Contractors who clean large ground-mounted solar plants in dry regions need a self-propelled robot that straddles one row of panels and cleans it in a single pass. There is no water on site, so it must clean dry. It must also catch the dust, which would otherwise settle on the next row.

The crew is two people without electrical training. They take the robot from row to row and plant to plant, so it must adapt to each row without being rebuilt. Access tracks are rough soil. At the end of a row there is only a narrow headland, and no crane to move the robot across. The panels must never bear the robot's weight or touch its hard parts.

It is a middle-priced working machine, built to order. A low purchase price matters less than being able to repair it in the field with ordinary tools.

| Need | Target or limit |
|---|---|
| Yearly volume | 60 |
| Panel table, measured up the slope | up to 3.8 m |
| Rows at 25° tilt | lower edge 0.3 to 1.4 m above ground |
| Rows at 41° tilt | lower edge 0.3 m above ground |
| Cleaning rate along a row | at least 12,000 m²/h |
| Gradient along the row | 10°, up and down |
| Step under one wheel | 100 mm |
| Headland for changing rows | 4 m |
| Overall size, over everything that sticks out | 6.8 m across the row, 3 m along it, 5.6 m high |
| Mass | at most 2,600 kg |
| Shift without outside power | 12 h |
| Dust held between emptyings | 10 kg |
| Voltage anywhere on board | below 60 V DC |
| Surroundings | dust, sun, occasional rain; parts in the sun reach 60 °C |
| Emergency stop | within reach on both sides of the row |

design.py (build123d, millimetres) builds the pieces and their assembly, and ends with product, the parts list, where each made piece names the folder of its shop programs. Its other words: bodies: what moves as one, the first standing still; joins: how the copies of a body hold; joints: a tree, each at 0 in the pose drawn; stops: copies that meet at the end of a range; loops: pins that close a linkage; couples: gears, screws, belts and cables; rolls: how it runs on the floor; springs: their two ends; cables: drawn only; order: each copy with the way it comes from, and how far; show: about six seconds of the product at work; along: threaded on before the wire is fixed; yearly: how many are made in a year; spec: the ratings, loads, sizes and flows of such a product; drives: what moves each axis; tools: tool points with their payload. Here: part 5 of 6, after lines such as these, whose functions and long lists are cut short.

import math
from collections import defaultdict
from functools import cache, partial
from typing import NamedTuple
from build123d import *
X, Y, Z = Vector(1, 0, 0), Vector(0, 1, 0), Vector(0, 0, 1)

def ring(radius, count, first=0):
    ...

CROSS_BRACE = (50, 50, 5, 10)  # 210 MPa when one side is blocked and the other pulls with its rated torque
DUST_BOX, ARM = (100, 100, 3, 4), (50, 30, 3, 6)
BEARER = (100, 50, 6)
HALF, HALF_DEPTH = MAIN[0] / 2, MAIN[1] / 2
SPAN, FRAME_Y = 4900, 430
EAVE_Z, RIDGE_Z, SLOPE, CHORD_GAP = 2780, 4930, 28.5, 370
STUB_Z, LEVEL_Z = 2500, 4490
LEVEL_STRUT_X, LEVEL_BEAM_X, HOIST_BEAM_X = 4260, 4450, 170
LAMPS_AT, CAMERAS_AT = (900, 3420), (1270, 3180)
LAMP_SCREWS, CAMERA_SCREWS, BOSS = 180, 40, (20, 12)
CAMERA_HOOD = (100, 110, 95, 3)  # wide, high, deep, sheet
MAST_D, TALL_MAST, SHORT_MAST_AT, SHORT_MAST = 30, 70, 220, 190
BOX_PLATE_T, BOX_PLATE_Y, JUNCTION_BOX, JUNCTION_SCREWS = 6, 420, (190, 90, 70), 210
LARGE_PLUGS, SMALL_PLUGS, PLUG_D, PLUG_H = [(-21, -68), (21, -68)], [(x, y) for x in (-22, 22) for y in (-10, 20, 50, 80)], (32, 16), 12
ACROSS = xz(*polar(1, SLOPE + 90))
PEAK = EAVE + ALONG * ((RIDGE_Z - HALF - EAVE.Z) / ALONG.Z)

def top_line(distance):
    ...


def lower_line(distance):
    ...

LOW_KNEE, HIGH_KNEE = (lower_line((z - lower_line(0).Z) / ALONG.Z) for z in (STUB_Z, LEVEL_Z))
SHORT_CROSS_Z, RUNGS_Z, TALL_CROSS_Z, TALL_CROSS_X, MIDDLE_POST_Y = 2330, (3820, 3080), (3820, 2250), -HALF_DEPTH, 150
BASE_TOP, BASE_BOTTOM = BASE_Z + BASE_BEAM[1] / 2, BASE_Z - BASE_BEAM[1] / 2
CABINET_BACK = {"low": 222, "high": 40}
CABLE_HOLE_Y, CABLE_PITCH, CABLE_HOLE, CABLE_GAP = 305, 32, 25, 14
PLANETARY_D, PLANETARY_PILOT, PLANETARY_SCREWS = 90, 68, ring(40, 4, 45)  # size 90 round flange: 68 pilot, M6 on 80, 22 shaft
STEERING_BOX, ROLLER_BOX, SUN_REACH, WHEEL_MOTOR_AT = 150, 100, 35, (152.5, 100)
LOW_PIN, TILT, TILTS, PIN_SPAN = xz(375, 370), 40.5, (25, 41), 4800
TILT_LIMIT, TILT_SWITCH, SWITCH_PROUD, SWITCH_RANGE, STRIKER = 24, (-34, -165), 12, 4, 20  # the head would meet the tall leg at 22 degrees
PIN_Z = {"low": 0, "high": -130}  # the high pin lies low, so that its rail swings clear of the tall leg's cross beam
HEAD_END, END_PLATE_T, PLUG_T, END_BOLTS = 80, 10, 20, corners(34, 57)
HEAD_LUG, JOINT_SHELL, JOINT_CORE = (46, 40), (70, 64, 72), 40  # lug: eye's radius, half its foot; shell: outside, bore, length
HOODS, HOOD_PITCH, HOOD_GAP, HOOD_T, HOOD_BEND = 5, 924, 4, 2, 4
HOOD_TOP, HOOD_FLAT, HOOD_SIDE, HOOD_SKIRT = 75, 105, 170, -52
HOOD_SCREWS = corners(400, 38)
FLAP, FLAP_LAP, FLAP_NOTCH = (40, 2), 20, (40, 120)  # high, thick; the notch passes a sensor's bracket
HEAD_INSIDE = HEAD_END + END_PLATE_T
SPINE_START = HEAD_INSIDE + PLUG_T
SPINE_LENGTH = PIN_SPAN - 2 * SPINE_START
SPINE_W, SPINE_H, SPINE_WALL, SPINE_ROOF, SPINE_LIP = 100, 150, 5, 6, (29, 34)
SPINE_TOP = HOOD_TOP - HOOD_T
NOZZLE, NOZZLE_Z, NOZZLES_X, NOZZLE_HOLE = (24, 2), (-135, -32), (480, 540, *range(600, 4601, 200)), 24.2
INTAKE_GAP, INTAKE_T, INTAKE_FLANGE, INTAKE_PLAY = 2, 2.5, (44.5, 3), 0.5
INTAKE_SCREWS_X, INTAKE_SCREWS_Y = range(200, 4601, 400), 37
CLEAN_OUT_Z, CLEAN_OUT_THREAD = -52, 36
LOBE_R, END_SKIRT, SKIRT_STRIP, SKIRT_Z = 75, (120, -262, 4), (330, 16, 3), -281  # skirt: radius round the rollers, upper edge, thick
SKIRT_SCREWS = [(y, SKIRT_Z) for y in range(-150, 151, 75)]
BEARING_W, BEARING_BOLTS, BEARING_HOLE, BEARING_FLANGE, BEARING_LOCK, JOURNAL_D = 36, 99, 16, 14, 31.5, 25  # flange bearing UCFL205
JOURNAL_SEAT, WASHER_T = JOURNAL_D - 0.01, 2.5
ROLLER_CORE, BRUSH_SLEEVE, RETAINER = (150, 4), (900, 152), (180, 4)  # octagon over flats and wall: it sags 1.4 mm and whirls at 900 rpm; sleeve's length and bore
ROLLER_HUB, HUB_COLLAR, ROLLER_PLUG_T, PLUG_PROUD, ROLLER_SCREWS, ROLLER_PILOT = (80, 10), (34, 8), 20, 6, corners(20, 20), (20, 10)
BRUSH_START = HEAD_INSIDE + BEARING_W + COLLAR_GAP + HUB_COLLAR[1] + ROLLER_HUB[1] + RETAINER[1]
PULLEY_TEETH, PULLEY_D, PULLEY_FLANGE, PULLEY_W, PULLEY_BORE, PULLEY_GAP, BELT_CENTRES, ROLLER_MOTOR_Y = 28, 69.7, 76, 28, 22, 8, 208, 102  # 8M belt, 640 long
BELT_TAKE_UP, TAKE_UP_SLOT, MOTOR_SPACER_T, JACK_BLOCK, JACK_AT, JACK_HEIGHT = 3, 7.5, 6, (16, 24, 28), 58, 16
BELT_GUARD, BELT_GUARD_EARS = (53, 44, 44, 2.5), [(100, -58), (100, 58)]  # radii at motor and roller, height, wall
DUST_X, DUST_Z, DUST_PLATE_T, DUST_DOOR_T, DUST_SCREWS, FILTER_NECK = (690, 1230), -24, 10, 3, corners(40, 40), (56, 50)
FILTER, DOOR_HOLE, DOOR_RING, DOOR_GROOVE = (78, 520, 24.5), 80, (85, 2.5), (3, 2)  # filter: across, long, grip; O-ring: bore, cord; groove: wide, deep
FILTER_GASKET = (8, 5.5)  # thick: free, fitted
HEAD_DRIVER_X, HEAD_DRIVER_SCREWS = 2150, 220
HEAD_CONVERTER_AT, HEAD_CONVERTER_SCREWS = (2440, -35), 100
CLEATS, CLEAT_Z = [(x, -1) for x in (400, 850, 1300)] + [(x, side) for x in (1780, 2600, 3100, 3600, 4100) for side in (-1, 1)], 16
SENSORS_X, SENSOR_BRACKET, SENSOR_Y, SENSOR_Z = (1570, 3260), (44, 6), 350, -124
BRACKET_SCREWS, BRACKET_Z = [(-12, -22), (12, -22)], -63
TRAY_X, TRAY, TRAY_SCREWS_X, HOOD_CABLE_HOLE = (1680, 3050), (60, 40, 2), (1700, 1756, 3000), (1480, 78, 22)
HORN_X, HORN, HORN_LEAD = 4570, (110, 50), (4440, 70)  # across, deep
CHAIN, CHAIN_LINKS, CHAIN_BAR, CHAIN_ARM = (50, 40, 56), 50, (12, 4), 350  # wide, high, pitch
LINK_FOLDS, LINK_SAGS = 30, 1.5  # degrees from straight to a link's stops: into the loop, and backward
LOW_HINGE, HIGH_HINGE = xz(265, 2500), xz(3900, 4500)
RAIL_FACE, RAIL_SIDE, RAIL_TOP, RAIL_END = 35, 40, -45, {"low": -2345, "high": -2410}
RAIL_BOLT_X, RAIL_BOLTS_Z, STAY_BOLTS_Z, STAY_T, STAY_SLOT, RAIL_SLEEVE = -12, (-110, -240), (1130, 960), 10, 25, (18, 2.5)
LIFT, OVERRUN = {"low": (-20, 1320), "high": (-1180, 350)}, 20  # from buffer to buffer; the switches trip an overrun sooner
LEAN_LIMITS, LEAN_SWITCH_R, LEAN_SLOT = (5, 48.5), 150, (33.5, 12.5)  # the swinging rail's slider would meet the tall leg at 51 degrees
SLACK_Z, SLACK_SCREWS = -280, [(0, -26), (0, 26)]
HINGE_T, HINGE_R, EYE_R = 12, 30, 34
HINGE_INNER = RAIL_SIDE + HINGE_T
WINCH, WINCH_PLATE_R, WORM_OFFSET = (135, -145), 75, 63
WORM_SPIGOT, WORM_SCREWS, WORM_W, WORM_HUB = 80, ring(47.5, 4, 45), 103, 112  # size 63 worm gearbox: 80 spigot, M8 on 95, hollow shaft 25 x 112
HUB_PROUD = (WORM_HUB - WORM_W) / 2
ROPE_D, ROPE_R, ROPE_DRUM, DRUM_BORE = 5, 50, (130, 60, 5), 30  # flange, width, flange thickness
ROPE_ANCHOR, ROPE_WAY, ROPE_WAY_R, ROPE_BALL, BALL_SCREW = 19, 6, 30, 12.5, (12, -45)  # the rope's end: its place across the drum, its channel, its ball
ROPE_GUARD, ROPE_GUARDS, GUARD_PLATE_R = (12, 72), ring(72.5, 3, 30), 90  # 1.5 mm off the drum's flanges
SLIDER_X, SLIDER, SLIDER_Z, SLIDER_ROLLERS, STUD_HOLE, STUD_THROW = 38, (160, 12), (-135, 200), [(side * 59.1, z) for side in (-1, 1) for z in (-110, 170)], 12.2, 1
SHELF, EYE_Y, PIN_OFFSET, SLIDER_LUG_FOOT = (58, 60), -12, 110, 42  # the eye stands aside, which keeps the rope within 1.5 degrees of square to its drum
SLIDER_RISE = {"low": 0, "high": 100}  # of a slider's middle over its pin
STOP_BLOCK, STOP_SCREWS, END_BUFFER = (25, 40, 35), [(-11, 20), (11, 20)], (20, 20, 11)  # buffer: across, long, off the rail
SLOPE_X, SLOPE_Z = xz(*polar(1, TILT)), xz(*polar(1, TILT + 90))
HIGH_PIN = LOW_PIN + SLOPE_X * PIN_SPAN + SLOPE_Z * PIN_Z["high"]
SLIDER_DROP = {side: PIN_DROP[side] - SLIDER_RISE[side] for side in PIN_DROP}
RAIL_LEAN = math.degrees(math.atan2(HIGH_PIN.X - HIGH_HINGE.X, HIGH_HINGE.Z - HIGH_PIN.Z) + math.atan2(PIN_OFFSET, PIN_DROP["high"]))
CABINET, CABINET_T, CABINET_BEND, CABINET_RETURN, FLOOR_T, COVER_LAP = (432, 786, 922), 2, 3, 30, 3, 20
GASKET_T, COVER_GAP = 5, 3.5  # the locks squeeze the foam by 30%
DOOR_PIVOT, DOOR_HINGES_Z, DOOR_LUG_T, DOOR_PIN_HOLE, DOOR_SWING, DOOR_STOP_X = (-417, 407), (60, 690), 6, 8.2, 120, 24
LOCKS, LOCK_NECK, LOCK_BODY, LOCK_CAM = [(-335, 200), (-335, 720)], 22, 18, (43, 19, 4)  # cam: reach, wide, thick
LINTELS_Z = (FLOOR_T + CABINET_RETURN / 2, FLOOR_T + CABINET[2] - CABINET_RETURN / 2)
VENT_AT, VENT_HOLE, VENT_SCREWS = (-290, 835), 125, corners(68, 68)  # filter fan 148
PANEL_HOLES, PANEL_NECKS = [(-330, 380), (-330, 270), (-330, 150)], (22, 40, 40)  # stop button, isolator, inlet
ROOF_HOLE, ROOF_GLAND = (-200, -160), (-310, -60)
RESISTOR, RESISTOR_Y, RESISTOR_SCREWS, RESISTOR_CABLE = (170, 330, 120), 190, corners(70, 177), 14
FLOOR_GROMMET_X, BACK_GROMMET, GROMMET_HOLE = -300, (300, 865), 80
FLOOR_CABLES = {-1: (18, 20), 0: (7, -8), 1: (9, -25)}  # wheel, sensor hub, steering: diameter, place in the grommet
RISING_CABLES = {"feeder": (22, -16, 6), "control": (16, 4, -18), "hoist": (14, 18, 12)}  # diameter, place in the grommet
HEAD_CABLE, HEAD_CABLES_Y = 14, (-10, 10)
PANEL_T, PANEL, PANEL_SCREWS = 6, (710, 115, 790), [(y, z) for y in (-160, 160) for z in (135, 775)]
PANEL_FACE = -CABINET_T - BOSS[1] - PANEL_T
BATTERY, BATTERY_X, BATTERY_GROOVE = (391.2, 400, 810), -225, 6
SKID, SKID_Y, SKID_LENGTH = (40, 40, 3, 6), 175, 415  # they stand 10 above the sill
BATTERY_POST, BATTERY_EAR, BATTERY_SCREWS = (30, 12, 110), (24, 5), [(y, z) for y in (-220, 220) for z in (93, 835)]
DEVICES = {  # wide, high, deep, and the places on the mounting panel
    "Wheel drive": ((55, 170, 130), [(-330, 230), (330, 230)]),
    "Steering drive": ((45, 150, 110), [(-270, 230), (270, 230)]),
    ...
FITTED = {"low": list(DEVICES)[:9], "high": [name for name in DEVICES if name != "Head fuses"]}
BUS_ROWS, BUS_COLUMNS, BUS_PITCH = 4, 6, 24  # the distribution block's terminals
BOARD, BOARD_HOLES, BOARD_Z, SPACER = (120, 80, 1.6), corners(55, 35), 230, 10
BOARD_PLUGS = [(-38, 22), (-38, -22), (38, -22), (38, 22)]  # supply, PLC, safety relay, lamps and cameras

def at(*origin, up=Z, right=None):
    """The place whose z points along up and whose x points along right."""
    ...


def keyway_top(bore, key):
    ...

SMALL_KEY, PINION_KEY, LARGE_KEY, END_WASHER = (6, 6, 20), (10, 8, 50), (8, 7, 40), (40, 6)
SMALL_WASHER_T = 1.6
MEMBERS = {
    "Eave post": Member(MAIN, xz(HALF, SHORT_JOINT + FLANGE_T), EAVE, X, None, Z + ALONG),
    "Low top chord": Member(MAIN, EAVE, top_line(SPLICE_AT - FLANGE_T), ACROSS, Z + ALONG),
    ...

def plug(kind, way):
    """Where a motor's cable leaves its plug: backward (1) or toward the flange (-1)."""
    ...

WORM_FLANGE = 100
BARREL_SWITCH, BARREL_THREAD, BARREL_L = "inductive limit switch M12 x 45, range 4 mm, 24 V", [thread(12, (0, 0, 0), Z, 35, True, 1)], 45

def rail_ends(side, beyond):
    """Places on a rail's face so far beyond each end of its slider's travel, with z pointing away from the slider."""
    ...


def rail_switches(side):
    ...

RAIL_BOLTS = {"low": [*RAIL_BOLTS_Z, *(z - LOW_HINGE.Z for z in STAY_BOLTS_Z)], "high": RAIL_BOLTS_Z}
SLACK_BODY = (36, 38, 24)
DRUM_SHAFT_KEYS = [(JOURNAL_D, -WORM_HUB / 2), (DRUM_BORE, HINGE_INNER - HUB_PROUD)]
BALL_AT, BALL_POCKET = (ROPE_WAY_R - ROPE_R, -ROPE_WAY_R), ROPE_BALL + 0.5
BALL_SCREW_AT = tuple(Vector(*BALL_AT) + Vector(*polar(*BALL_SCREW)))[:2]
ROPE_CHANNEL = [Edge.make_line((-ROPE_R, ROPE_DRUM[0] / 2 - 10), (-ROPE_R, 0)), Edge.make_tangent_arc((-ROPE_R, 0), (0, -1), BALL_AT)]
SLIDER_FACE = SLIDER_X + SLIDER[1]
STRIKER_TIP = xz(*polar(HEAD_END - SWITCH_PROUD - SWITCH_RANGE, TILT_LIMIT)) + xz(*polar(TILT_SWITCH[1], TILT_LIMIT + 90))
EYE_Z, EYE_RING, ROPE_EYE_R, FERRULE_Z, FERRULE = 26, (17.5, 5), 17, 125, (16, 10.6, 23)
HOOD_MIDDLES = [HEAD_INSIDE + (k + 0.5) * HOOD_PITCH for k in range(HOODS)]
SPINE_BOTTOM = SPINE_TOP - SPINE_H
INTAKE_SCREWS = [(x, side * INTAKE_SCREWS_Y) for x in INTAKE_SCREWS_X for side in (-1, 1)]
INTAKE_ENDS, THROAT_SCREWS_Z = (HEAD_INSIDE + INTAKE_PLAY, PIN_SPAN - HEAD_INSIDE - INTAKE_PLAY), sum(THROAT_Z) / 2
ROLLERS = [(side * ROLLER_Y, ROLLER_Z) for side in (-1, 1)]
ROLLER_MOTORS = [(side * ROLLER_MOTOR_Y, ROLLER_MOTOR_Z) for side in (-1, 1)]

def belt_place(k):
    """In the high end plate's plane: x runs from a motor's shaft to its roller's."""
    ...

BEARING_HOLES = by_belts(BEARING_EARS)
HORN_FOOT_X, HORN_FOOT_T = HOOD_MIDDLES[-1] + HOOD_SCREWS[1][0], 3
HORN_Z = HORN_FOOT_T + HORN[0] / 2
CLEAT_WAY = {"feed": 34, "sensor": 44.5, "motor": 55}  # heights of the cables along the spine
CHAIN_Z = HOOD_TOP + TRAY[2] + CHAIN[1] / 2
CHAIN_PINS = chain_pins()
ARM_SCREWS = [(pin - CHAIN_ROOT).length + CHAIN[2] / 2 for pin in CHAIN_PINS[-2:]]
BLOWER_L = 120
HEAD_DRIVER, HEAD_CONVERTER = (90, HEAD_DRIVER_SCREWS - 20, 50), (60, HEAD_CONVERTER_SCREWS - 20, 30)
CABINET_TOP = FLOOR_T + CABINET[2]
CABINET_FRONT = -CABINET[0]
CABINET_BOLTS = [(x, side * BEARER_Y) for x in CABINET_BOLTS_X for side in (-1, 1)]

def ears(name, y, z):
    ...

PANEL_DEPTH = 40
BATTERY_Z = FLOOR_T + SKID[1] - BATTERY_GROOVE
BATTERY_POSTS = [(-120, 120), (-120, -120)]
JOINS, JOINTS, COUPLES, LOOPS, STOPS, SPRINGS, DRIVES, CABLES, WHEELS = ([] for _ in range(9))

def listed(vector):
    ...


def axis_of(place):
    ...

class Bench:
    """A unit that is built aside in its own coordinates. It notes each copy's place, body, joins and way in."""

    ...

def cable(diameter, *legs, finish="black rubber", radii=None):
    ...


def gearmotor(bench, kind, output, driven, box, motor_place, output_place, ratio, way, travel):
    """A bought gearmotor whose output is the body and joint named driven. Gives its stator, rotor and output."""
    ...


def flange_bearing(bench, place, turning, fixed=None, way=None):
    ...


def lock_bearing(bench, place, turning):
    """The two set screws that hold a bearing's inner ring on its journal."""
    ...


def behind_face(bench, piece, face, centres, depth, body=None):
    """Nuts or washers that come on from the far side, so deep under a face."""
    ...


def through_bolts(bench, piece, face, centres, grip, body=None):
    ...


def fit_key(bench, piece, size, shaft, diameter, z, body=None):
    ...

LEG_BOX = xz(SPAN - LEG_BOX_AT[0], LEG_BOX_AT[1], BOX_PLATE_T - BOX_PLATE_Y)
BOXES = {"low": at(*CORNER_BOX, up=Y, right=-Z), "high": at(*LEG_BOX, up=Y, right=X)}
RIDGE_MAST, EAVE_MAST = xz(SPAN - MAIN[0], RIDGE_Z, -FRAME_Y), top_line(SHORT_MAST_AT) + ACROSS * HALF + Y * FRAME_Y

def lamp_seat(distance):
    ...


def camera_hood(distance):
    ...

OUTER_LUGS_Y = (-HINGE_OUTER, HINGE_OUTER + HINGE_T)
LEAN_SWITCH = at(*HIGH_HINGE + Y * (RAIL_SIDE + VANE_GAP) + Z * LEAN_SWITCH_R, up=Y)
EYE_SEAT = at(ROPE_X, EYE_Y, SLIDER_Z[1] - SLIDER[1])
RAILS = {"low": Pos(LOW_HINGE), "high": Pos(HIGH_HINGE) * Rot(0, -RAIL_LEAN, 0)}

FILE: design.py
def slider(rail_bench, side):
    body, lift = f"{side} slider", f"{side} lift"
    unit = rail_bench.aside("slider", Pos(0, 0, -SLIDER_DROP[side]), body)
    hand = {"low": 1, "high": -1}[side]
    back = unit.put("Slider plate", at(SLIDER_X, 0, 0, up=X))
    unit.put(f"{side.title()} slider lug", *[at(hand * PIN_OFFSET, y, -SLIDER_RISE[side], up=-Y) for y in OUTER_LUGS_Y], way=X * hand, weld=[back])
    unit.put("Rope shelf", at(SLIDER_FACE, 0, SLIDER_Z[1] - 2 * SLIDER[1]), way=X, weld=[back])
    if side == "low":
        unit.put("Tilt striker", at(SLIDER_FACE, TILT_SWITCH[0], STRIKER_TIP.Z), way=X, weld=[back])
    unit.put("Eye bolt", EYE_SEAT, way=Z, travel=30)
    unit.joint(lift, "slide", rail_bench.body, body, (RAIL_FACE, 0, 0), Z, range=list(LIFT[side]), **({"after": {"high lift": -185}} if side == "low" else {}))  # the head's length ties the two lifts
    for k, (y, z) in enumerate(SLIDER_ROLLERS, 1):
        place, roller = at(SLIDER_X, y, z + STUD_THROW, up=-X), f"{side} guide roller {k}"
        unit.step([unit.copy("Roller stud", place), unit.copy("Guide roller", place, roller)], -X, 30)
        unit.joint(roller, "hinge", body, roller, (SLIDER_X - 13, y, z + STUD_THROW), X)
    unit.screw("Lock nut M12", at(SLIDER_FACE, 0, 0, up=X), SLIDER_ROLLERS)
    return unit, back


def hoist(side):
    """A rail with its slider and winch. Gives the bench and the first legs of its cables."""
    drum, lift = f"{side} drum", f"{side} lift"
    unit = Bench(f"{side} hoist", RAILS[side], {"low": "gantry", "high": "swinging rail"}[side])
    if side == "high":
        unit.joint("rail swing", "hinge", "gantry", unit.body, (0, 0, 0), -Y, range=[round(lean - RAIL_LEAN, 1) for lean in LEAN_LIMITS])
    unit.put({"low": "Fixed rail", "high": "Swinging rail"}[side], at())
    unit.put("Rail switch", *[at(RAIL_FACE, 0, z, up=X) for z in rail_switches(side)], way=X, travel=30)
    slack = at(RAIL_FACE, 0, SLACK_Z, up=X)
    unit.put("Slack switch", slack, way=X, travel=30)
    unit.screw("Screw M5x12", slack, SLACK_SCREWS, 4)
    unit.put("Rail sleeve", *[at(RAIL_BOLT_X, -RAIL_SIDE, z, up=Y) for z in RAIL_BOLTS[side]], way=Y)
    carriage, back = slider(unit, side)
    unit.fit(carriage, way=-Z, travel=round(SLIDER_Z[1] - SLIDER_DROP[side] - RAIL_END[side]) + 60)
    for end, place in zip(LIFT[side], rail_ends(side, END_BUFFER[1])):
        stop = unit.aside(f"stop at {end}", place)
        stop.put("Stop block", at())
        buffer = stop.screw("End buffer", at(END_BUFFER[2], 0, 0, up=-Z))
        unit.fit(stop, way=X, travel=40)
        unit.screw("Screw M8x35", place * at(up=X), STOP_SCREWS, STOP_BLOCK[0])
        STOPS.append({"joint": lift, "at": end, "between": [back, buffer]})

    winch, turn = unit.aside("winch"), X * {"low": 1, "high": -1}[side]
    cheek = winch.put("Gearbox plate", at(0, -RAIL_SIDE, 0, up=-Y))
    winch.put("Hinge bush", at(0, -HINGE_INNER, 0, up=-Y), way=-Y, travel=20, press=[cheek])
    box, face = (at(WINCH[0], -HINGE_INNER, WINCH[1], up=up, right=turn) for up in (-Y, Y))
    shaft, middle = face * Pos(0, 0, HUB_PROUD), face * Pos(0, 0, HINGE_INNER)
    hoist_motor = box * at(-WORM_OFFSET, WORM_FLANGE, WORM_W / 2, up=Y, right=Z)
    winch.joint(drum, "hinge", unit.body, drum, (WINCH[0], 0, WINCH[1]), Y)
    by = gearmotor(winch, "Hoist", "Worm wheel", drum, box, hoist_motor, box, 100, -Y, 30)
    winch.screw("Screw M8x25", face, WORM_SCREWS, HINGE_T)
    keyed = winch.aside("shaft", body=drum)
    keyed.put("Drum shaft", shaft)
    for diameter, z in DRUM_SHAFT_KEYS:
        fit_key(keyed, "Large key", LARGE_KEY, shaft, diameter, z)
    winch.fit(keyed, way=Y, travel=130)
    winch.screw("End washer", box, lift=WORM_W + HUB_PROUD, body=drum)
    winch.screw("Button screw M8x20", box, lift=WORM_W + HUB_PROUD + END_WASHER[1], body=drum)
    winch.put("Rope drum", middle, way=Y, travel=130, body=drum)
    winch.screw("Set screw M8x25", middle * at(up=X), lift=keyway_top(DRUM_BORE, LARGE_KEY) - 0.3 + 25, body=drum)
    winch.screw("Rope ball", middle, [BALL_AT], ROPE_ANCHOR, drum)
    winch.screw("Wide washer", middle, [BALL_SCREW_AT], ROPE_DRUM[1] / 2, drum)
    winch.screw("Button screw M6x12", middle, [BALL_SCREW_AT], ROPE_DRUM[1] / 2 + SMALL_WASHER_T, drum)
    unit.fit(winch, way=-Y, travel=150)
    support = unit.aside("bearing plate")
    cheek = support.put("Bearing plate", at(0, HINGE_INNER, 0, up=-Y))
    support.put("Rope guard", *[at(WINCH[0] + x, RAIL_SIDE, WINCH[1] + z, up=-Y) for x, z in ROPE_GUARDS], way=-Y, weld=[cheek])
    if side == "high":
        support.put("Lean vane", at(0, RAIL_SIDE, 0, up=-Y), way=-Y, weld=[cheek])
    support.put("Hinge bush", at(0, HINGE_INNER, 0, up=Y), way=Y, travel=20, press=[cheek])
    seat = at(WINCH[0], HINGE_INNER, WINCH[1], up=Y, right=Z)
    flange_bearing(support, seat, drum)
    support.screw("Washer M12", seat, ring(BEARING_BOLTS / 2, 2), BEARING_FLANGE)
    support.screw("Bolt M12x30", seat, ring(BEARING_BOLTS / 2, 2), BEARING_FLANGE + WASHER_T)
    unit.fit(support, way=Y, travel=100)
    lock_bearing(unit, seat, drum)
    # The hinge pin, pushed through both bushes, lines the two plates up while these bolts are tightened
    through_bolts(unit, "Bolt M12x120", at(0, -HINGE_INNER, 0, up=-Y), [(RAIL_BOLT_X, z) for z in RAIL_BOLTS_Z], 2 * HINGE_INNER)
    COUPLES.append({"follows": drum, "drive": lift, "ratio": math.degrees(1 / ROPE_R), "cable": True})
    DRIVES.append({"joint": lift, "by": by[:2], "rated": 2300, "peak": 4000, "speed": 100, "brake": True})

    eighths = {"low": 24, "high": 52}[side]  # of a turn on the drum: two and a half turns stay at the lowest stop
    wraps = [(Vector(WINCH[0] - ROPE_R * math.cos(a), ROPE_ANCHOR - (eighths - k) * (ROPE_D + 0.1) / 8, WINCH[1] + ROPE_R * math.sin(a)), Vector(math.sin(a), 0.02, math.cos(a))) for k in range(eighths) for a in [k * math.pi / 4]]
    unit.put("Ferrule", Pos(0, 0, -SLIDER_DROP[side]) * EYE_SEAT * Pos(0, 0, FERRULE_Z), way=Z, travel=30, body=carriage.body)
    bight, strand, top = EYE_Z + EYE_RING[0] - EYE_RING[1] - ROPE_D / 2, ROPE_D / 2 + 0.1, FERRULE_Z + FERRULE[2]
    half_eye = [(ROPE_EYE_R, bight + ROPE_EYE_R), (strand, FERRULE_Z - 3), (strand, top + 3)]
    eye = [(y, z, -Z) for y, z in half_eye[::-1]] + [(0, bight, -Y)] + [(-y, z, Z) for y, z in half_eye]
    rope = [[carriage.body, listed(carriage.point(*(EYE_SEAT * Pos(0, y, z)).position)), listed(unit.way(way))] for y, z, way in eye]
    rope += [[unit.body, listed(unit.point(*p)), listed(unit.way(way))] for p, way in wraps]
    rope += [[drum, listed(unit.point(*(middle * Pos(edge @ k + Z * ROPE_ANCHOR)).position)), listed(unit.way(Plane(middle * at(up=edge % k)).z_dir))] for edge in ROPE_CHANNEL[1:] for k in (0, 1)]
    CABLES.append({"d": ROPE_D, "finish": "steel", "through": rope})
    switches = [unit.on((RAIL_FACE - 18, 0, z), (1, y, z), (1, y, RAIL_TOP + 20), (WINCH[0], y, RAIL_TOP + 20)) for y, z in zip((-3, 3), rail_switches(side))]
    switches.append(unit.lead(slack * at(SLACK_BODY[0] / 2, 0, SLACK_BODY[2] / 2, up=X), 60) + unit.on((RAIL_FACE + 12, 78, RAIL_TOP), (WINCH[0], 78, RAIL_TOP + 20)))
    return unit, unit.lead(hoist_motor * plug("Hoist", 1), {"low": 100, "high": 260}[side]), switches


def belt_way(k):
    return Vector(0, *ROLLERS[k]) - Vector(0, *ROLLER_MOTORS[k])

def roller(head, name, k):
    unit = head.aside(name, Pos(0, *ROLLERS[k]), name)
    core = unit.put("Roller core", at())
    ends = [at(BRUSH_START, 0, 0, up=-X, right=Z), at(PIN_SPAN - BRUSH_START, 0, 0, up=X, right=Z)]
    for end in ends:
        unit.put("Roller plug", end * Pos(0, 0, -ROLLER_PLUG_T), way=axis_of(end), weld=[core])
    for end, hub in zip(ends, ("Idle hub", "Drive hub")):
        if hub == "Drive hub":
            for n in range(HOODS):
                unit.put("Brush", at(BRUSH_START + n * BRUSH_SLEEVE[0], 0, 0, up=X), way=X, travel=BRUSH_SLEEVE[0] * (HOODS - n) + 20)
        unit.screw("Brush retainer", end)
        unit.screw(hub, end, lift=RETAINER[1])
        unit.screw("Screw M8x30", end, ROLLER_SCREWS, RETAINER[1] + ROLLER_HUB[1])
    for x, out in ((HEAD_INSIDE, -X), (PIN_SPAN - HEAD_INSIDE, X)):
        place = at(x, 0, 0, up=-out, right=X.cross(belt_way(k)))
        flange_bearing(unit, place, name, "head", out)
        lock_bearing(unit, place, name)
    unit.joint(name, "hinge", "head", name, (HEAD_INSIDE + BEARING_W / 2, 0, 0), X)
    return unit


def head_end(head, side):
    """An end plate with its lugs and rubber joint. Gives the bench and the plate's outer face."""
    unit, out = head.aside(f"{side} end"), X * {"low": -1, "high": 1}[side]
    pin_x = {"low": 0, "high": PIN_SPAN}[side]
    outside = at(pin_x - out.X * HEAD_END, 0, 0, up=out, right=Y * out.X)
    face = unit.put(f"{side.title()} end plate", outside * Pos(0, 0, -END_PLATE_T) if side == "high" else at(HEAD_END, 0, 0, up=X))
    lugs = [unit.put("Head lug", at(pin_x, (hand * (JOINT_SHELL[2] - HINGE_T) - out.X * HINGE_T) / 2, PIN_Z[side], up=Y * out.X, right=-out), way=out, weld=[face]) for hand in (-1, 1)]
    if side == "high":
        unit.put("Jack block", *[outside * belt_place(k) * Pos(JACK_AT, 0, -END_PLATE_T) * Rot(180, 0, 0) for k in (0, 1)], way=-X, weld=[face])
    shell, rubber, core = names = [unit.copy(piece, at(pin_x, 0, PIN_Z[side], up=Y)) for piece in ("Joint shell", "Joint rubber", "Joint core")]
    unit.step(names, Y, 110)
    JOINS.extend([shell, lug, "press"] for lug in lugs)
    for hand in (-1, 1):
        unit.put("Hinge bush", at(pin_x, hand * HINGE_INNER, PIN_Z[side], up=Y * hand), way=Y * hand, travel=20, press=[core])
    return unit, outside


def fit_intake(head):
    """Two walls, bolted together over spacers and screwed under the spine from the middle outward. The lips slide in last, once the washers have passed."""
    intake, throat = head.aside("intake"), at(0, -INTAKE_GAP / 2 - INTAKE_T, THROAT_SCREWS_Z, up=-Y)
    centres, rear, front = [(x, 0) for x in INTAKE_SCREWS_X], at(), at(PIN_SPAN, 0, 0, right=-X)
    intake.put("Intake wall", rear)
    intake.screw("Slot spacer", throat, centres, -INTAKE_T - INTAKE_GAP)
    intake.put("Intake wall", front, way=-Y)
    through_bolts(intake, "Screw M5x16", throat, centres, INTAKE_GAP + 2 * INTAKE_T)
    head.fit(intake, way=-Z, travel=80)
    behind_face(head, "Intake screw", at(0, 0, SPINE_BOTTOM), INTAKE_SCREWS, INTAKE_FLANGE[1])
    head.put("Intake lip", rear, front, way=X, travel=PIN_SPAN)


def dust_collector(head, spine):
    box = head.aside("dust box")
    walls = box.tube("Dust box")
    door, fan = (at(x, (SPINE_W + DUST_BOX[0]) / 2, DUST_Z, up=up) for x, up in zip(DUST_X, (-X, X)))
    box.put("Dust door frame", door, way=-X, weld=[walls])
    box.put("Blower plate", fan, way=X, weld=[walls])
    head.fit(box, way=Y, weld=[(walls, spine)])
    place = fan * Pos(0, 0, DUST_PLATE_T)
    names = [head.copy("Blower", place), head.copy("Impeller", place, "impeller")]
    head.step(names, X, 30)
    head.screw("Screw M5x12", place, DUST_SCREWS, 4)
    head.joint("impeller", "hinge", "head", "impeller", (place * Pos(0, 0, 70)).position, X)
    DRIVES.append({"joint": "impeller", "by": names, "rated": 0.25, "peak": 0.5, "speed": 90000, "brake": False})
    return place * Pos(0, 0, BLOWER_L), door, fan


def fit_filter(head, door, fan):
    seat = fan * Rot(180, 0, 0) * Pos(0, 0, FILTER_GASKET[1])
    head.step([head.copy(piece, seat) for piece in ("Filter", "Filter gasket")], -X, DUST_X[1] - DUST_X[0] + 22)
    head.screw("Door ring", door, lift=DUST_PLATE_T - DOOR_GROOVE[1] / 2)
    head.screw("Dust door", door, lift=DUST_PLATE_T)
    head.screw("Screw M5x12", door, DUST_SCREWS, DUST_PLATE_T + DUST_DOOR_T)


def fit_spine_gear(head):
    """Drivers, converters, distance sensors and cable cleats on both sides of the spine."""
    for hand in (-1, 1):
        wall = lambda x, z=0: at(x, hand * SPINE_W / 2, z, up=Y * hand, right=Z)
        for piece, seat, pitch in (("Head driver", wall(HEAD_DRIVER_X), HEAD_DRIVER_SCREWS), ("Head converter", wall(*HEAD_CONVERTER_AT), HEAD_CONVERTER_SCREWS)):
            head.screw(piece, seat)
            head.screw("Screw M5x8", seat, [(0, end * pitch / 2) for end in (-1, 1)], 3)
        for x in SENSORS_X:
            head.put("Sensor bracket", Pos(x, 0, 0) * Rot(0, 0, 90 - 90 * hand), way=Y * hand, travel=30)
            head.screw("Screw M5x12", wall(x), [(z, dx) for dx, z in BRACKET_SCREWS], SENSOR_BRACKET[1])
            seat = at(x, hand * SENSOR_Y, SENSOR_Z)
            head.put("Distance sensor", seat, way=Z, travel=80)
            head.put("Sensor nut", seat * Pos(0, 0, -SENSOR_BRACKET[1]) * Rot(180, 0, 0), way=-Z, travel=70)
        for seat in (wall(x, CLEAT_Z) for x, side in CLEATS if side == hand):
            head.screw("Cleat", seat)
            head.screw("Screw M5x8", seat, lift=3)


def fit_hoods(head):
    for k, middle in enumerate(HOOD_MIDDLES):
        cover = head.aside(f"hood {k + 1}")
        piece = {1: "Cable hood", 3: "Tray hood", 4: "Horn hood"}.get(k, "Hood")
        sheet = cover.put(piece, at(middle, 0, 0))
        brackets = [x - middle for x in SENSORS_X if abs(x - middle) < HOOD_PITCH / 2]
        along = X * math.copysign(1, sum(brackets))
        for hand in (-1, 1):
            place = at(middle, hand * (HOOD_SIDE - HOOD_T - FLAP[1] / 2) + along.X * FLAP[1] / 2, 0, up=along.cross(Z), right=along)
            cover.put("Notched flap" if brackets else "Hood flap", place, way=Y * -hand, travel=20, glue=[sheet])
        if piece == "Cable hood":
            cover.screw("Hood grommet", at(HOOD_CABLE_HOLE[0], 0, SPINE_TOP), [(0, side * HOOD_CABLE_HOLE[1]) for side in (-1, 1)])
        if piece == "Horn hood":
            cover.screw("Horn grommet", at(HORN_LEAD[0], -HORN_LEAD[1], SPINE_TOP))
        head.fit(cover, way=Z, travel=280)
        head.screw("Button screw M6x12", at(middle, 0, HOOD_TOP), [(x, y) for x, y in HOOD_SCREWS if middle + x != HORN_FOOT_X])
    head.put("Horn", at(HORN_X, 0, HOOD_TOP), way=Z, travel=30)
    head.screw("Button screw M6x16", at(HOOD_MIDDLES[-1], 0, HOOD_TOP + HORN_FOOT_T), HOOD_SCREWS[1:3])
    head.put("Chain tray", at(TRAY_X[0], 0, HOOD_TOP), way=Z, travel=30)
    head.screw("Button screw M6x12", at(TRAY_SCREWS_X[2], 0, HOOD_TOP + TRAY[2]))


def cleaning_head():
    """Gives the bench and the last legs of the two cables that come down the chain."""
    head = Bench("head", at(*LOW_PIN, up=SLOPE_Z, right=SLOPE_X), "head")
    head.joint("tilt", "hinge", "low slider", "head", (0, 0, 0), -Y, range=[TILT_LIMIT - TILT, TILTS[1] + 1.5 - TILT], after={"low lift": 200})
    LOOPS.append({"between": ["head", "high slider"], "at": listed(HIGH_PIN), "axis": [0, 1, 0]})
    spine = head.put("Spine", at())
    for x, way in ((HEAD_INSIDE, -X), (SPINE_START + SPINE_LENGTH, X)):
        head.put("Spine plug", at(x, 0, 0, up=X), way=way, weld=[spine])
    head.put("Nozzle", *[at(x, 0, NOZZLE_Z[0]) for x in NOZZLES_X], way=-Z, weld=[spine])
    blower, door, fan = dust_collector(head, spine)
    fit_spine_gear(head)
    fit_intake(head)
    rollers, motors = ("front roller", "rear roller"), []
    low, low_face = head_end(head, "low")
    tilt_switch = at(HEAD_END - SWITCH_PROUD, *TILT_SWITCH, up=X)
    low.put("Angle switch", tilt_switch, way=X, travel=40)
    low.screw("Switch nut", at(HEAD_END, *TILT_SWITCH, up=-X))
    head.fit(low, way=-X, travel=80)
    head.screw("Screw M10x25", low_face, END_BOLTS)
    head.screw("Clean-out plug", low_face, [(0, CLEAN_OUT_Z)])
    high, outside = head_end(head, "high")
    for k, name in enumerate(rollers):
        slides = outside * belt_place(k)
        inside, box = slides * Pos(0, 0, -END_PLATE_T) * Rot(180, 0, 0), slides * Pos(0, 0, -END_PLATE_T - MOTOR_SPACER_T)
        motors.append(at(*box.position - X * ROLLER_BOX, up=-X, right=Z))
        high.screw("Motor spacer", inside)
        high.joint(f"{name} pulley", "hinge", "head", f"{name} pulley", box.position, X)
        by = gearmotor(high, "Roller", "Roller output", f"{name} pulley", box, motors[-1], at(*box.position, up=X, right=Z), -10, -X, 70)
        high.screw("Washer M6", slides, PLANETARY_SCREWS)
        high.screw("Bolt M6x30", slides, PLANETARY_SCREWS, SMALL_WASHER_T)
        high.screw("Bolt M8x35", inside * at(0, 0, JACK_HEIGHT, up=X), lift=PLANETARY_D / 2 + 35)
        DRIVES.append({"joint": name, "by": by[:2], "rated": 21, "peak": 50, "speed": 1800, "brake": False})
    head.fit(high, way=X, travel=320)
    head.screw("Screw M10x25", outside, END_BOLTS)
    for k, name in enumerate(rollers):
        head.fit(roller(head, name, k), way=belt_way(k), travel=300)
    for face in (low_face, outside):
        for piece, depth in (("Washer M12", 0), ("Lock nut M12", WASHER_T)):
            head.put(piece, *[face * at(y, z, -END_PLATE_T - BEARING_FLANGE - depth, up=-Z) for y, z in BEARING_HOLES], way=-Z, travel=150)
        head.screw("Bolt M12x45", face, BEARING_HOLES)
    fit_filter(head, door, fan)
    for k, name in enumerate(rollers):
        pulleys = []
        for (y, z), body in ((ROLLER_MOTORS[k], f"{name} pulley"), (ROLLERS[k], name)):
            seat = at(PIN_SPAN - HEAD_END + PULLEY_GAP, y, z, up=X, right=Z)
            fit_key(head, "Small key", SMALL_KEY, seat, PULLEY_BORE, PULLEY_W / 2, body)
            pulleys.append(head.put("Pulley", seat, way=X, travel=40, body=body))
            head.screw("Set screw M5x12", seat * at(0, 0, PULLEY_W / 2, up=X), lift=keyway_top(PULLEY_BORE, SMALL_KEY) - 0.3 + 12, body=body)
        guard = outside * belt_place(k)
        belt = head.copy("Belt", guard * Pos(0, 0, PULLEY_GAP + PULLEY_W / 2))
        head.step([belt], in_place="wound")  # an endless belt that slides on together with its two pulleys
        COUPLES.append({"follows": f"{name} pulley", "drive": name, "between": pulleys[::-1], "belt": belt})
        head.put("Belt guard", guard, way=X, travel=120)
        head.screw("Screw M5x12", guard, BELT_GUARD_EARS, 4)
    for face in (low_face, outside):
        head.screw("End skirt", face)
        head.screw("Skirt strip", face, lift=END_SKIRT[2])
        head.screw("Screw M5x16", face, SKIRT_SCREWS, END_SKIRT[2] + SKIRT_STRIP[2])
    fit_hoods(head)
    return head, wire_head(head, motors, blower, tilt_switch)


def wire_head(head, motors, blower, tilt_switch):
    """The leads from both drivers. Gives the last legs of the two cables that come down the chain."""
    face, lane, wall, reach = SPINE_W / 2 + HEAD_DRIVER[2], HOOD_SIDE - 24, SPINE_W / 2 + 8, HEAD_DRIVER[1] / 2 - 15
    terminals, tails = {"feed": -25, "sensor": -5, "motor": 15}, []
    for hand, place in zip((-1, 1), motors):
        def outlet(way, kind, far):
            """From a driver's terminal back to the spine, and through the cleats as far as x = far."""
            x, z = HEAD_DRIVER_X + way * reach, terminals[kind]
            return head.on((x, hand * face, z), (x, hand * lane, z), (x + way * 90, hand * lane, z), (x + way * 220, hand * wall, CLEAT_WAY[kind]), (far, hand * wall, CLEAT_WAY[kind]))

        end = place * plug("Roller", 1)
        cable(9, outlet(1, "motor", end.position.X - 230), head.lead(end, 100)[::-1])
        (x, z), (wide, long, deep) = HEAD_CONVERTER_AT, HEAD_CONVERTER
        near, far = HEAD_DRIVER_X + reach, x - long / 2 + 15
        cable(7, head.on((near, hand * face, z - 2), (near, hand * lane, z - 2), (far, hand * lane, z - 2), (far, hand * (SPINE_W / 2 + deep), z - 2)))  # 48 V out, 24 V back
        for x in SENSORS_X:
            way, z = math.copysign(1, x - HEAD_DRIVER_X), BRACKET_Z + SENSOR_BRACKET[1] / 2 + 2.5
            cable(4, outlet(way, "sensor", x - way * 100), head.on((x, hand * face, CLEAT_WAY["sensor"]), (x, hand * face, z), (x, hand * SENSOR_Y, z), (x, hand * SENSOR_Y, SENSOR_Z + 35)))
        if hand > 0:
            cable(7, outlet(-1, "motor", SENSORS_X[0] + 170), head.on((SENSORS_X[0] + 90, face + 10, 48), (SENSORS_X[0], face + 20, 0)), head.lead(blower, 80)[::-1])
        else:
            end = head.lead(tilt_switch * Pos(0, 0, BARREL_L), 17)
            x = HEAD_END - SWITCH_PROUD + BARREL_L + 17
            cable(4, outlet(-1, "motor", CLEATS[0][0] - 100), head.on((x, -92, CLEAT_WAY["motor"]), (x, -92, -120)), end[::-1])
            x, y, z = HORN_LEAD[0], -HORN_LEAD[1], HOOD_TOP + HORN_Z
            cable(5, outlet(1, "feed", x - 150), head.on((x, y, CLEAT_WAY["feed"]), (x, y, z), (x + 40, 0, z), (HORN_X - HORN[0] / 2, 0, z)))
        x, y = HOOD_CABLE_HOLE[0], hand * HOOD_CABLE_HOLE[1]
        tails.append(head.on((TRAY_X[0] - 40, hand * HEAD_CABLES_Y[1], CHAIN_Z), (x, y, CHAIN_Z + 35), (x, y, CLEAT_WAY["feed"])) + outlet(-1, "feed", x + 200)[::-1])
    return tails


def fit_door(gantry, side, place, shell):
    """The door, hung on two shoulder screws, and its locks. Open, its lugs' horns rest on the stop screws."""
    name, frame = f"{side} door", Bench(f"{side} door frame", place)
    door, seats = Bench(name, place, name), [at(*DOOR_PIVOT, z + DOOR_LUG_T) for z in DOOR_HINGES_Z]
    locks = {f"{name} lock {k}": at(CABINET_FRONT - COVER_GAP - CABINET_T, y, z, up=-X, right=-Y) for k, (y, z) in enumerate(LOCKS, 1)}
    cover = door.put("Cabinet cover", at())
    lugs = door.put("Door lug", *[seat * Pos(0, 0, SMALL_WASHER_T) for seat in seats], way=Y, weld=[cover])
    for turn, lock in locks.items():
        door.step([door.copy("Lock body", lock), door.copy("Lock knob", lock, turn)], -X, 40)
        behind_face(door, "Ring nut", lock, [(0, 0)], CABINET_T)
    stops = [frame.screw("Screw M6x10", seat, [(DOOR_STOP_X, 0)]) for seat in seats]
    frame.put("Washer M8", *seats, way=Z, travel=20)
    frame.fit(door, way=-X, travel=80)
    frame.put("Pivot screw", *seats, way=Z, travel=30)
    for turn, lock in locks.items():  # the cams go on with the door open, and are turned home last
        cam = frame.put("Lock cam", lock, way=X, travel=30, body=turn)
        behind_face(frame, "Button screw M6x12", lock, [(0, 0)], LOCK_BODY + LOCK_CAM[2], turn)
        frame.joint(turn, "hinge", name, turn, lock.position, X, range=[0, 90], holds_by=[cam, shell])
    frame.joint(name, "hinge", "gantry", name, seats[0].position, -Z, range=[0, DOOR_SWING], after={turn: 90 for turn in locks}, holds_by="hand")
    STOPS.append({"joint": name, "at": DOOR_SWING, "between": [lugs[0], stops[0]]})
    gantry.steps += frame.steps


def cabinet(gantry, side, origin, tails):
    """A cabinet with its electrics. Gives the first legs of the cables that go up the leg."""
    place = origin * Pos(CABINET_BACK[side], 0, BASE_TOP + BEARER[0])
    box, half = Bench(f"{side} cabinet", place), CABINET[1] / 2
    shell = box.put("Cabinet shell", at())
    box.put("Panel boss", *[at(-CABINET_T, y, z, up=-X) for y, z in PANEL_SCREWS], way=-X, travel=450, weld=[shell])
    box.put("Hinge lug", *[at(*DOOR_PIVOT, z) for z in DOOR_HINGES_Z], way=Y, weld=[shell])
    plates = [box.put("Cabinet floor", at(), way=-Z, weld=[shell]), box.put("Cabinet roof", at(0, 0, CABINET_TOP), way=Z, weld=[shell])]
    roof = at(ROOF_GLAND[0], RESISTOR_Y, CABINET_TOP + CABINET_T)
    box.put("Panel boss", *[roof * Pos(x, y, 0) for x, y in RESISTOR_SCREWS], way=Z, travel=20, weld=plates[1:])
    ears_x = BATTERY_X - BATTERY[0] / 2
    if side == "low":
        for y in (-SKID_Y, SKID_Y):
            box.tube("Skid", -X, 450, Y * y, weld=plates[:1])
        for root, z, hand in zip(plates, (FLOOR_T, CABINET_TOP), (1, -1)):
            box.put("Battery post", *[at(ears_x + BATTERY_EAR[1], y, z, up=X, right=Y * hand) for y, _ in BATTERY_SCREWS[::2]], way=-X, weld=[root])
    for z, beside in zip(LINTELS_Z, plates):
        box.put("Lintel", at(CABINET_FRONT, 0, z, up=X), way=-X, travel=30, weld=[beside])
    box.put("Cover gasket", at(CABINET_FRONT, 0, 0, up=-X, right=-Y), way=-X, travel=30, glue=[shell])
    box.put("Floor grommet", *[at(FLOOR_GROMMET_X, end * CABLE_HOLE_Y, 0, right=X * end) for end in (-1, 1)], way=-Z, travel=20)
    front_end = {"low": -1, "high": 1}[side]
    for piece, end in (("Wall grommet", front_end), ({"low": "Head grommet", "high": "Blind grommet"}[side], -front_end)):
        box.put(piece, at(-CABINET_T * (end < 0), end * BACK_GROMMET[0], BACK_GROMMET[1], up=X * -end, right=Y * end), way=X, travel=20)
    wall = at(PANEL_FACE, 0, 0, up=-X, right=-Y)
    box.put("Mounting panel", wall * Pos(0, 0, -PANEL_T), way=-X, travel=450)
    box.screw("Screw M6x16", wall, PANEL_SCREWS)
    for name in FITTED[side]:
        box.put(name, *[wall * Pos(-y, z, 0) for y, z in DEVICES[name][1]], way=-X, travel=450)
    box.screw("Screw M5x10", wall, [(-y, z) for name in FITTED[side] for seat in DEVICES[name][1] for y, z in ears(name, *seat)], 3)
    if side == "high":
        board = wall * Pos(0, BOARD_Z, 0)
        box.screw("Spacer", board, BOARD_HOLES)
        box.put("Lamp board", board * Pos(0, 0, SPACER), way=-X, travel=450)
        box.screw("Screw M3x6", board, BOARD_HOLES, SPACER + BOARD[2])
    for piece, end in (("Filter fan", -1), ("Outlet filter", 1)):
        face = at(VENT_AT[0], end * half, VENT_AT[1], up=Y * end, right=X * -end)
        box.put(piece, face, way=Y * end, travel=60)
        through_bolts(box, "Button screw M4x16", face * Pos(0, 0, 8), VENT_SCREWS, 8 + CABINET_T)
    faces = [at(x, half, z, up=Y) for x, z in PANEL_HOLES] + [at(x, y, CABINET_TOP + CABINET_T) for x, y in (ROOF_HOLE, ROOF_GLAND)]
    pieces = ("Stop button", "Isolator", "Power inlet", {"low": "Roof plug", "high": "Radio aerial"}[side], "Roof gland")
    fitted = {}
    for piece, ring_nut, face in zip(pieces, ("Ring nut", "Inlet nut", "Inlet nut", "Ring nut", "Ring nut"), faces):
        fitted[piece] = box.put(piece, face, way=axis_of(face), travel=60)
        box.put(ring_nut, face * Pos(0, 0, -CABINET_T) * Rot(180, 0, 0), way=-axis_of(face), travel=50)
    box.screw("Brake resistor", roof, lift=BOSS[1])
    box.screw("Screw M6x12", roof, RESISTOR_SCREWS, BOSS[1] + 3)
    if side == "low":
        box.put("Inlet cap", faces[2], way=Y, travel=30, press=[fitted["Power inlet"]])
    else:
        cable(RISING_CABLES["feeder"][0], tails["generator"], box.lead(faces[2] * Pos(0, 0, 20), 80)[::-1])
    out = box.way(-X)
    gantry.fit(box, way=out, travel=500)
    gantry.step([gantry.copy("Screw M8x20", place * Pos(x, y, FLOOR_T)) for x, y in CABINET_BOLTS], path=[[0, 0, BATTERY_POST[2] + 30], listed(out * 450)])
    behind_face(gantry, "Lock nut M8", place, CABINET_BOLTS, BEARER[2])
    if side == "low":
        gantry.put("Battery", place * Pos(BATTERY_X, 0, BATTERY_Z), way=out, travel=450)
        gantry.screw("Button screw M8x16", place * at(ears_x, 0, 0, up=-X, right=-Y), BATTERY_SCREWS)
    fit_door(gantry, side, place, shell)
    return wire_cabinet(box, side, front_end, tails)


def wire_cabinet(box, side, front_end, tails):
    """Each lead stands out from its terminal to a lane of its own depth; between the two bays it goes over the battery's place."""
    over, red, half = BACK_GROMMET[1] + 10, "red rubber", CABINET[1] / 2

    def terminal(name, end, shift=0, k=0):
        (wide, high, deep), places = DEVICES[name]
        y, z = places[k][0] + shift, places[k][1] + end * (high / 2 - 15)
        return [(PANEL_FACE - deep, y, z), (None, y, z)]

    def bus(number):
        row, column = divmod(number, BUS_COLUMNS)
        return terminal("Distribution block", 1 - 2 * row / (BUS_ROWS - 1), (column - (BUS_COLUMNS - 1) / 2) * BUS_PITCH)

    def behind(k, reach, dx=0, dz=0):
        return [(PANEL_HOLES[k][0] + dx, half - PANEL_DEPTH - y, PANEL_HOLES[k][1] + dz) for y in (0, reach)]

    def through_wall(end, dy, dz=0):
        return [(x, end * (BACK_GROMMET[0] + dy), BACK_GROMMET[1] + dz) for x in (10, None)]

    def way(lane, a, b):
        (_, ya, za), (_, yb, zb) = a[-1], b[-1]
        bridge = [] if ya * yb >= -200**2 else [(None, ya, zb)] if zb > over - 45 else [(None, ya, over), (None, yb, over)]
        return box.on(*[(-lane if x is None else x, y, z) for x, y, z in (*a, *bridge, *b[::-1])])

    def wire(diameter, lane, a, b, finish="black rubber"):
        cable(diameter, way(lane, a, b), finish=finish)

    wire(12, 295, terminal("Main fuse", -1), behind(1, 40, -8), red)
    wire(12, 150, behind(1, 140, 8), terminal("Contactor", 1, 14), red)
    wire(12, 260, terminal("Contactor", 1, -4), bus(14), red)
    wire(12, 280, terminal("Contactor", -1, -12), bus(7), red)
    wire(4, 220, terminal("Contactor", 1, -20), bus(2))
    wire(5, 330, behind(0, 60), bus(9))
    wire(12, 325, behind(2, 60, -8, 6), terminal("Charge diode", 1), red)
    wire(12, 195, terminal("Charge diode", -1), terminal("Main fuse", 1, 8), red)
    wire(12, 235, behind(2, 70, 8, 6), bus(1))
    wire(5, 110, behind(2, 140, 0, -10), bus(4))
    wire(4, 240, [(VENT_AT[0], y - half, VENT_AT[1] - 58) for y in (45, 175)], bus(8))
    wire(10, 175, bus(18), terminal("Hoist drive", 1))
    wire(RESISTOR_CABLE, 157, bus(19), terminal("Brake chopper", 1, -15))
    (x, y), z, under = ROOF_GLAND, CABINET_TOP + CABINET_T + BOSS[1] + RESISTOR[2] / 2, CABINET_TOP - 59
    end, aside = terminal("Brake chopper", -1, -15)[0], DEVICES["Brake chopper"][1][0][0] + 15
    cable(RESISTOR_CABLE, box.on((x, RESISTOR_Y - RESISTOR[1] / 2, z), (x, y, z), (x, y, under), (x, aside, under), (x, aside, end[2] + 140), (x, *end[1:]), end))
    for k, (end, wheel, steering, hub) in enumerate(((-1, (265, 21), (200, 22), 6), (1, (375, 15), (390, 17), 20))):
        wire(14, wheel[0], bus(wheel[1]), terminal("Wheel drive", 1, k=k))
        wire(8, steering[0], bus(steering[1]), terminal("Steering drive", 1, k=k))
        for j, (diameter, dy) in FLOOR_CABLES.items():
            x, y = FLOOR_GROMMET_X, end * (CABLE_HOLE_Y + dy)
            start = terminal("Wheel drive" if j < 0 else "Steering drive", -1, k=k)[0]
            inside = box.on(start, (x, y, start[2]), (x, y, -70)) if j else way(-x, bus(hub), [(x, y, -70), (x, y, 240)])
            cable(diameter, inside, tails[end, j])
    starts = {"feeder": (185, bus(11)), "control": (145, bus(10)), "hoist": (360, terminal("Hoist drive", -1))}
    rising = {name: way(*starts[name], through_wall(front_end, dy, dz))[:-1] for name, (diameter, dy, dz) in RISING_CABLES.items()}
    if side == "low":
        top = BATTERY_Z + BATTERY[2] + 8
        for (x, y), lane, other, finish in zip(BATTERY_POSTS, (345, 185), (terminal("Main fuse", 1, -8), bus(0)), (red, "black rubber")):
            wire(12, lane, [(BATTERY_X + x, y, top), (BATTERY_X + x, y, top + 48), (None, other[0][1], top + 48)], other, finish)
        wire(10, 340, terminal("Contactor", -1, 12), terminal("Head fuses", -1, 12), red)
        wire(12, 155, terminal("Head fuses", -1, -12), bus(5))
        rising["head"] = [way(lane, terminal("Head fuses", 1, y), through_wall(-front_end, y))[:-1] for lane, y in zip((135, 140), HEAD_CABLES_Y)]
    else:
        for diameter, lane, number, name, end in ((8, 285, 16, "Converter", 1), (8, 185, 23, "Converter", -1), (8, 220, 3, "Controller", 1), (6, 272, 12, "Safety relay", 1)):
            wire(diameter, lane, bus(number), terminal(name, end))
        wire(6, 260, terminal("Controller", -1, 90), terminal("Radio", 1, -20))
        wire(5, 190, terminal("Safety relay", -1, 5), terminal("Radio", -1))
        wire(6, 255, terminal("Radio", 1, 30), [(*ROOF_HOLE, CABINET_TOP + CABINET_T - PANEL_DEPTH - z) for z in (0, 85)])
        others = (terminal("Converter", -1, 30), terminal("Controller", -1, -60), terminal("Safety relay", -1, -5), bus(13))
        for (x, y), lane, other in zip(BOARD_PLUGS, (150, 330, 375, 325), others):
            wire(5, lane, [(depth, -x, BOARD_Z + y) for depth in (PANEL_FACE - SPACER - BOARD[2], None)], other)
    return rising


def out_of_wall(leg, x):
    """A cable that has crossed a cabinet's back wall, as far as its turn at x."""
    body, last = leg[-1]
    return leg + [(body, Vector(x, last.Y, last.Z))]


def junction(side, place, length):
    """A cable's end on one of a junction box's plugs."""
    return Bench("box").lead(BOXES[side] * Pos(*place, JUNCTION_BOX[2] + PLUG_H), length)[::-1]


BOX_PLUGS = {  # lamp, camera, aerial, then the hoist's switches: each plug's number, and how far its lead stands out
    "low": [(3, 30), (2, 45), (1, 60), (4, 120), (5, 135), (6, 150)],
    "high": [(4, 30), (5, 45), (6, 60), (0, 90), (1, 105), (2, 120), (3, 135)],
}


def small_plug(side, k):
    number, length = BOX_PLUGS[side][k]
    return junction(side, SMALL_PLUGS[number], length)


def fit_top_gear(gantry):
    """Junction boxes, lamps, cameras and aerials, with their cables along the top of the front chord."""
    for place in BOXES.values():
        gantry.screw("Junction box", place)
        gantry.screw("Screw M6x10", place, [(0, side * JUNCTION_SCREWS / 2) for side in (-1, 1)], 3)
    ridge = HALF + 6

    def down_to_box(side, y, k):
        end = small_plug(side, k)
        if side == "low":
            turn = top_line(120 + 30 * k) + ACROSS * ridge
            return gantry.on(turn + Y * y, turn + Y * end[0][1].Y) + end
        x = LEG_BOX.X - 10 - 10 * k
        return gantry.on(PEAK + (ACROSS + Z) * ridge / (1 + ACROSS.Z) + Y * y, (x, y, RIDGE_Z + 6), (x, end[0][1].Y, RIDGE_Z + 6), (LEG_BOX.X, end[0][1].Y, LEG_BOX.Z + 100)) + end

    for side, lamp_at, camera_at in zip(BOXES, LAMPS_AT, CAMERAS_AT):
        lamp, hood_place = lamp_seat(lamp_at) * Pos(0, 0, BOSS[1]), camera_hood(camera_at)
        gantry.screw("Lamp", lamp)
        gantry.screw("Screw M6x12", lamp, [(end * LAMP_SCREWS / 2, 0) for end in (-1, 1)], 4)
        wide, high, deep, t = CAMERA_HOOD
        camera = hood_place * Pos(0, high - t, deep / 2)
        gantry.put("Camera", camera, way=-Y)
        gantry.screw("Screw M5x10", camera * at(up=Y), [(end * CAMERA_SCREWS / 2, 0) for end in (-1, 1)], t)
        cable(5, gantry.lead(lamp * at(0, 40, 25, up=Y), 25), gantry.on(top_line(lamp_at) + ACROSS * (ridge + 6) - Y * (FRAME_Y + 5)), down_to_box(side, -FRAME_Y - 5, 0))
        cable(6, gantry.lead(camera * at(0, -25, -30, up=-Z), 55), down_to_box(side, 12 - FRAME_Y, 1))
    for side, foot, length in (("low", EAVE_MAST, SHORT_MAST), ("high", RIDGE_MAST, TALL_MAST)):
        top, end = foot + Z * length, small_plug(side, 2)
        gantry.screw("Aerial", at(*top))
        socket = top + Vector(0, -math.copysign(45, top.Y), 11.5)
        x, z = (HOIST_BEAM_X, STUB_Z + HALF + 3) if side == "low" else (LEG_BOX.X + 8, RIDGE_Z + 30)
        across = [(x, socket.Y, z), (x, end[0][1].Y + 200, z)] if side == "low" else [(x, end[0][1].Y, z), (LEG_BOX.X, end[0][1].Y, LEG_BOX.Z + 100)]
        cable(5, gantry.on(socket, socket - Z * 40, *across), end)


def fit_chain(gantry, head):
    """The cable chain: its locked anchor is screwed to the tray, its pivoting one to the truss's arm, and its links' stops carry the span. Gives the body of each pin."""
    bodies = ["head"] * 2 + [f"chain link {k}" for k in range(3, CHAIN_LINKS - 1)] + ["gantry"] * 2
    for k, (body, pin, onward) in enumerate(zip(bodies, CHAIN_PINS, CHAIN_PINS[1:])):
        link = gantry.copy("Anchor link" if body in ("head", "gantry") else "Chain link", at(*pin, up=Y if body == "gantry" else -Y, right=onward - pin), body)
        gantry.step([link], in_place="threaded")  # the chain comes assembled, and is laid in as one
        if body.startswith("chain"):
            folded = (onward - pin).get_signed_angle(pin - CHAIN_PINS[k - 1], Y)
            stops = (folded - LINK_FOLDS, 0 if bodies[k - 1] == "head" else folded + LINK_SAGS)
            gantry.joint(body, "hinge", bodies[k - 1], body, pin, Y, range=[round(stop, 1) for stop in stops], limp=True)
    LOOPS.append({"between": [bodies[-3], "gantry"], "at": listed(CHAIN_PINS[-3]), "axis": [0, 1, 0]})
    gantry.screw("Button screw M6x12", MEMBERS["Chain arm"].place, [(x, 0) for x in ARM_SCREWS], ARM[1] / 2 + BOSS[1] + CHAIN_BAR[1])
    gantry.screw("Button screw M6x16", head.origin, [(x, 0) for x in TRAY_SCREWS_X[:2]], HOOD_TOP + TRAY[2] + CHAIN_BAR[1], "head")
    return bodies + ["gantry"]

def wire_frame(gantry, rising, hoists):
    """Feeder, control cable, hoist cables and switch leads, strapped to the inner faces of the front frame."""
    low, high, inner = rising["low"], rising["high"], HALF_DEPTH - FRAME_Y
    feeder, control, motor = (RISING_CABLES[name][0] for name in ("feeder", "control", "hoist"))

    def along_truss(first, y, last):
        beside = HALF - 3
        return gantry.on(lower_line(first) + ACROSS * beside + Y * y, HIGH_KNEE + (ACROSS + Z) * beside / (1 + ACROSS.Z) + Y * y, (last, y, LEVEL_Z + beside))

    def down_the_post(x, diameter, top, bottom):
        return gantry.on(*[(x, inner + diameter / 2 + 1, z) for z in (top, bottom)])

    cable(feeder, out_of_wall(low["feeder"], 400), along_truss(300, inner + 12, 4640), down_the_post(4832, feeder, 4300, 2600), out_of_wall(high["feeder"], 4785)[::-1])
    cable(control, out_of_wall(low["control"], 320), gantry.on((320, -310, 2300)), junction("low", LARGE_PLUGS[1], 65))
    cable(control, junction("low", LARGE_PLUGS[0], 65)[::-1], along_truss(600, inner + 33, 4580), junction("high", LARGE_PLUGS[0], 80))
    cable(control, junction("high", LARGE_PLUGS[1], 100)[::-1], gantry.on((4811, inner + 170, 4238)), down_the_post(4811, control, 4000, 2500), out_of_wall(high["control"], 4750)[::-1])
    cable(motor, hoists["low"][1], gantry.on((350, -318, 2735)), out_of_wall(low["hoist"], 280)[::-1], finish="orange rubber")
    loop = gantry.on((4375, -290, 3900), (4280, -375, 4380), (4390, inner + 8, 4380), (4440, inner + 8, RUNGS_Z[0]))
    cable(motor, hoists["high"][1], loop, down_the_post(4793, motor, RUNGS_Z[0], 2400), out_of_wall(high["hoist"], 4790)[::-1], finish="orange rubber", radii={1: 70, 2: 70})
    for k, leg in enumerate(hoists["low"][2]):
        cable(4, leg, gantry.on((LOW_HINGE.X + WINCH[0] + 20, 12 * k, 2700), (235 - 30 * k, -60, 2700)), small_plug("low", 3 + k))
    for k, leg in enumerate([*hoists["high"][2], gantry.lead(LEAN_SWITCH * Pos(0, 0, BARREL_L), 30)]):
        x, z, end = LEVEL_BEAM_X - CROSS_BRACE[0] / 2 - 3 - 6 * k, LEVEL_Z + 6 * k, small_plug("high", 3 + k)
        cable(4, leg, gantry.on((x, 30 * k, z), (x, end[0][1].Y, z), (x, end[0][1].Y, LEVEL_Z - 120 - 20 * k)), end)
